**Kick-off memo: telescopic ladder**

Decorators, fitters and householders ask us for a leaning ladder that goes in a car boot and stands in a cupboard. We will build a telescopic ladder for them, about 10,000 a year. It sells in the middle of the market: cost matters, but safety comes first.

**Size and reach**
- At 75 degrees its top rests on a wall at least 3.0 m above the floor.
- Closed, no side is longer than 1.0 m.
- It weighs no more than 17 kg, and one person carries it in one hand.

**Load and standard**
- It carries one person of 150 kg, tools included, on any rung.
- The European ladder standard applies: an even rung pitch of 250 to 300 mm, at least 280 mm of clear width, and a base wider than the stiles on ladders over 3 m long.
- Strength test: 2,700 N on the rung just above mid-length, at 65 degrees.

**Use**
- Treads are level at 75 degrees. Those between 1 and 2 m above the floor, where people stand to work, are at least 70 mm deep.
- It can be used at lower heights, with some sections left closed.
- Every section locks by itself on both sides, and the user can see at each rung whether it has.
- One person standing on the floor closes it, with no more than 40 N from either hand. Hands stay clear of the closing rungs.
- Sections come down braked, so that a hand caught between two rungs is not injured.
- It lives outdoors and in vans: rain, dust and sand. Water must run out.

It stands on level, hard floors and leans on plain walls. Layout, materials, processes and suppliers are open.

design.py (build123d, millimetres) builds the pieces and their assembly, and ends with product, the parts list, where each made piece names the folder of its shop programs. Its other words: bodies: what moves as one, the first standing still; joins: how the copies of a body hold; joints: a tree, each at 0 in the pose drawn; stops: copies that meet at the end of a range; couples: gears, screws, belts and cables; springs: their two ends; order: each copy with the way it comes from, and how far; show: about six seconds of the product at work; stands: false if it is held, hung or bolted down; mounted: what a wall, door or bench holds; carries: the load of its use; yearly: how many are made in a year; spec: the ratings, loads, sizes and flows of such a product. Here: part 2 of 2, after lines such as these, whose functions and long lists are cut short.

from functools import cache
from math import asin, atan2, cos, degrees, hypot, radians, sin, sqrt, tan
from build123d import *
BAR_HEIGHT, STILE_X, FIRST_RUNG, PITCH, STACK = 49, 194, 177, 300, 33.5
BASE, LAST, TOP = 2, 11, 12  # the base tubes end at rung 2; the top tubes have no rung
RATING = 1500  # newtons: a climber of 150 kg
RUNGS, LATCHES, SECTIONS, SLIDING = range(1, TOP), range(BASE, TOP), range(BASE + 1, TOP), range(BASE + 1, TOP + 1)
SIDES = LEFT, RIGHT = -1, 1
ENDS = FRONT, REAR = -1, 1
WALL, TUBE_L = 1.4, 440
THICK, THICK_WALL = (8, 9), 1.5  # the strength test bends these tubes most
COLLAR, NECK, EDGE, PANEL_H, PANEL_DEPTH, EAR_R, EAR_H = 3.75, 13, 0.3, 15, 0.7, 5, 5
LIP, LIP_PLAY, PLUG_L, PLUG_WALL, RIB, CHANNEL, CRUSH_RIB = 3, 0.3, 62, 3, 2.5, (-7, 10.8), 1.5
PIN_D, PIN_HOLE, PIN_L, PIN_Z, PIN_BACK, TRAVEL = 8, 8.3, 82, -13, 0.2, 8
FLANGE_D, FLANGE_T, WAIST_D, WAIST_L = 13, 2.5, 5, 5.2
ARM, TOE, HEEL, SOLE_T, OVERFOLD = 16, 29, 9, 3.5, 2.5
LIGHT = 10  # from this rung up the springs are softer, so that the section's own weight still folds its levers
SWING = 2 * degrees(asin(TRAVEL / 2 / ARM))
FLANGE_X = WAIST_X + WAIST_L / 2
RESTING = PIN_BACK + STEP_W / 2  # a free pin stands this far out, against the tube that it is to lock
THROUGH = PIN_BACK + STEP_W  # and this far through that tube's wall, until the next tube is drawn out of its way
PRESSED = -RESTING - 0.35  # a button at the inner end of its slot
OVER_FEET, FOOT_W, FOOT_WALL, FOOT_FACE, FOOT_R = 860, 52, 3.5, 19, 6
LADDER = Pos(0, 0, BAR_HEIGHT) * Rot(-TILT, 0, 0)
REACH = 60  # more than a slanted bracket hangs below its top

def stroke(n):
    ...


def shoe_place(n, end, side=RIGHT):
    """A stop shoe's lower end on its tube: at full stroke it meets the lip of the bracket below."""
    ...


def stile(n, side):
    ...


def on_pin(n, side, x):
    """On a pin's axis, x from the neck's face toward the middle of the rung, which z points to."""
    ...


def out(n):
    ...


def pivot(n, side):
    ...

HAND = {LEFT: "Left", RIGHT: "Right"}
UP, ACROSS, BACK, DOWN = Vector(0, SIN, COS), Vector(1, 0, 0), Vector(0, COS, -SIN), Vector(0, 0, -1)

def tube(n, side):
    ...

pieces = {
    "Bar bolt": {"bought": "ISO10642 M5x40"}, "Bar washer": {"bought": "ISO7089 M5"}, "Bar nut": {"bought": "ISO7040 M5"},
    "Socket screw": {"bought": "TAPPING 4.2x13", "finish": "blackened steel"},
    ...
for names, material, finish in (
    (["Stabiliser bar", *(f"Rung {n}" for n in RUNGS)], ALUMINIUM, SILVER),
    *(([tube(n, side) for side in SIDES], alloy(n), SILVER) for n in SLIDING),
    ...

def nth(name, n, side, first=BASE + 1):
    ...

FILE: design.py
def pin(n, side):
    return nth("Lock pin", n, side, BASE)


def spring(n, side):
    return nth("Button spring", n, side, n) if n == BASE else nth("Lock spring", n, side) if n < LIGHT else nth("Top spring", n, side, LIGHT)


def bracket(n, side):
    return f"{HAND[side]} bracket {n}-1"

def shoes(n, side):
    slim = n - 1 in THICK
    place = [k for k in SLIDING if (k - 1 in THICK) == slim].index(n)
    names = ("Slim stop shoe", "Slim rear stop shoe") if slim else ("Stop shoe", "Rear stop shoe")
    return [nth(name, place, side, 0) for name in names]


def piston(n, side):
    return nth(f"Damper {n}", n, side, n)


def screws(n, side):
    return [nth(name, n, side, 1) for name in ("Clamp screw", "Rung screw")]


def body(n, side=RIGHT):
    return "base" if n <= BASE else f"{HAND[side].lower()} top" if n == TOP else f"section {n}"


def part(kind, n, side):
    return f"{HAND[side].lower()} {kind} {n}"


def put(copies, way, travel):
    return {"put": copies, "from": way, "travel": travel}


def group(name, steps, way, travel):
    return [{"group": name, "steps": steps}, put([f"@{name}"], way, travel)]


def fit_slider(n, side):
    """A sliding tube gets its damper and stop shoes, and goes into the next larger tube."""
    steps = [{"put": [f"{tube(n, side)}-1"]}, put([piston(n, side)], -UP, 25)]
    steps += [put([name], Plane(LADDER * shoe_place(n, end, side)).x_dir, 10) for name, end in zip(shoes(n, side), ENDS)]
    return group(part("slider", n, side), steps, UP, TUBE_L)


def fit_pin(n, side):
    """With its spring squeezed on its tail, the pin comes in from below, and goes forward into the bore."""
    name = part("sprung pin", n, side)
    return [{"group": name, "steps": [{"put": [pin(n, side)]}, put([spring(n, side)], -side * ACROSS, 40)]},
            {"put": [f"@{name}"], "path": [-side * (NECK + out(n) + 0.5) * ACROSS, -40 * UP]}]


def tighten(n, side):
    return put(screws(n, side)[:1], side * ACROSS, 25)


def fit_rung(n):
    steps = [{"put": [f"Rung {n}-1"]}]
    for side in SIDES:
        latch = [{"put": [bracket(n, side)]}, *fit_pin(n, side), put([nth("Release lever", n, side)], DOWN, 30)]
        steps += group(part("latch", n, side), latch, side * ACROSS, PIN_L)
    return [*group(f"rung {n}", [*steps, put([screws(n, side)[1] for side in SIDES], BACK, 20)], UP, 2 * REACH), *(tighten(n, side) for side in SIDES)]


def base_stile(side):
    return [{"put": [f"{tube(BASE, side)}-1"]}, put([bracket(1, side)], -UP, FIRST_RUNG + REACH),
            put(numbered("Stile screw", 4)[1 + side:3 + side], -side * ACROSS, PIN_L), tighten(1, side),
            *fit_slider(BASE + 1, side), put([bracket(BASE, side)], UP, 2 * REACH), tighten(BASE, side), *fit_pin(BASE, side)]


def numbered(name, count):
    return [f"{name}-{k + 1}" for k in range(count)]


bodies, joins, joints, stops, couples, springs = {"base": []}, [], [], [], [], []
for side in SIDES:
    hand = HAND[side]
    joins += [[f"{hand} foot-1", "Stabiliser bar-1", "press"], [f"{hand} cap-1", f"{tube(TOP, side)}-1", "press"], [f"{hand} button-1", pin(BASE, side), "snap"]]
    joins += [[bracket(n, side), f"{tube(max(n, BASE), side)}-1", "clamp"] for n in RUNGS]
    for n in SLIDING:
        own, name = f"{tube(n, side)}-1", body(n, side)
        bodies.setdefault(name, [f"{hand} cap-1" if n == TOP else f"Rung {n}-1"]).extend([own, piston(n, side), *shoes(n, side)])
        joins += [[piston(n, side), own, "snap"]]
        if side == LEFT or n == TOP:
            joints += [{"name": name, "type": "slide", "on": body(n - 1), "moves": name, "at": stile(n, side).position, "axis": UP,
                        "range": [0, stroke(n)], "holds_by": [pin(n - 1, side), own],
                        "after": {part("pin", n - 1, way): -out(n - 1) for way in ([side] if n == TOP else SIDES)}}]
            stops += [{"joint": name, "at": 0, "between": [f"{hand} cap-1" if n == TOP else bracket(n, side), bracket(n - 1, side)]},
                      {"joint": name, "at": stroke(n), "between": [shoes(n, side)[1], bracket(n - 1, side)]}]
    for n in LATCHES:
        name, locked = part("pin", n, side), TRAVEL - out(n)
        drawn = {body(k, side): stroke(k) for k in (n, n + 1, n + 2) if k in SLIDING}
        bodies[name] = [pin(n, side)] + [f"{hand} button-1"] * (n == BASE)
        joins += [[bracket(n, side), f"{tube(n, side)}-1", "snap"]]
        joints += [{"name": name, "type": "slide", "on": body(n), "moves": name, "at": on_pin(n, side, 0).position, "axis": side * ACROSS,
                    "range": [PRESSED if n == BASE else -ARM * radians(OVERFOLD), locked], "after": drawn}]
        stops += [{"joint": name, "at": locked, "between": [pin(n, side), bracket(n, side)]}]
        springs += [{"copy": spring(n, side), "from": [name, on_pin(n, side, FLANGE_X + FLANGE_T - out(n)).position], "to": [body(n), on_pin(n, side, PLUG_L - PLUG_WALL).position]}]
        if n == BASE:
            stops += [{"joint": name, "at": PRESSED, "between": [f"{hand} button-1", f"Rung {n}-1"]}]
            continue
        tab, lever_copy = part("lever", n, side), nth("Release lever", n, side)
        bodies[tab] = [lever_copy]
        bodies[body(n)] += [bracket(n, side), *screws(n, side), spring(n, side)]
        joints += [{"name": tab, "type": "hinge", "on": body(n), "moves": tab, "at": pivot(n, side).position, "axis": [0, side, 0], "range": [-OVERFOLD, SWING], "after": drawn}]
        stops += [{"joint": tab, "at": -OVERFOLD, "between": [lever_copy, f"Rung {n}-1"]}]
        couples += [{"follows": name, "drive": tab, "ratio": TRAVEL / SWING, "between": [pin(n, side), lever_copy]}]

order = [
    *base_stile(LEFT), put(["Rung 1-1", "Rung 2-1"], ACROSS, PIN_L), *group("right stile", base_stile(RIGHT), ACROSS, PIN_L),
    put(numbered("Rung screw", 4), BACK, 20), put(["Left button-1", "Right button-1"], [0, -1, 0], 40),
    put(["Grip-1"], -UP, 40), put(numbered("Grip screw", 2), BACK, 20),
    *(step for n in SECTIONS for step in (*fit_slider(n + 1, LEFT), *fit_slider(n + 1, RIGHT), *fit_rung(n))),
    put(["Left cap-1", "Right cap-1"], UP, REACH),
    *group("stabiliser", [{"put": ["Stabiliser bar-1"]}, put(numbered("Socket", 2), UP, 10), put(numbered("Bar bolt", 4), -UP, 50),
                          put(numbered("Bar washer", 4), UP, 80), put(numbered("Bar nut", 4), UP, 80), put(["Left foot-1"], -ACROSS, FOOT_W), put(["Right foot-1"], ACROSS, FOOT_W),
                          put(numbered("Foot screw", 4), BACK, 20)], -UP, 80),
    put(numbered("Socket screw", 4)[:2], -BACK, 20), put(numbered("Socket screw", 4)[2:], BACK, 20),
]


def both(kind, n, value):
    return {part(kind, n, side): value for side in SIDES}


def shot(n, travel):
    """Both pins of a rung, this far out."""
    return both("pin", n, travel - RESTING) if n == BASE else both("lever", n, SWING * travel / TRAVEL) if n in SECTIONS else {}


show = [
    *(step for n in SLIDING for step in ({"move": {body(n, side): stroke(n) for side in SIDES} | shot(n, RESTING), "seconds": 0.2},
                                         {"move": shot(n - 1, THROUGH if n < TOP else TRAVEL) | shot(n - 2, TRAVEL), "seconds": 0.1})),
    {"move": shot(BASE, 0), "seconds": 0.5},
    *(step for n in SECTIONS for step in ({"move": {body(n): TOE / 2 + 1}, "seconds": 0.2}, {"move": {body(n): 0, **both("lever", n, 0)}, "seconds": 0.1})),
    {"move": {body(TOP, side): 0 for side in SIDES} | shot(BASE, RESTING), "seconds": 0.3},
]

product = {
    "name": "Telescopic ladder", "yearly": 10000, "pieces": pieces, "bodies": bodies, "joins": joins, "joints": joints, "stops": stops,
    "couples": couples, "springs": springs, "order": order, "show": show,
    "stands": False, "mounted": [f"{HAND[side]} {name}-1" for name in ("foot", "cap") for side in SIDES],  # it leans: the floor holds the feet and a wall the caps, both by friction
    "carries": [{"on": [f"Rung {n}-1"], "newtons": RATING} for n in (1, BASE, LAST)],
    "spec": {"size": [OVER_FEET, None, None], "grams": 15000, "loads": [{"joint": body(7), "newtons": RATING}]},
}
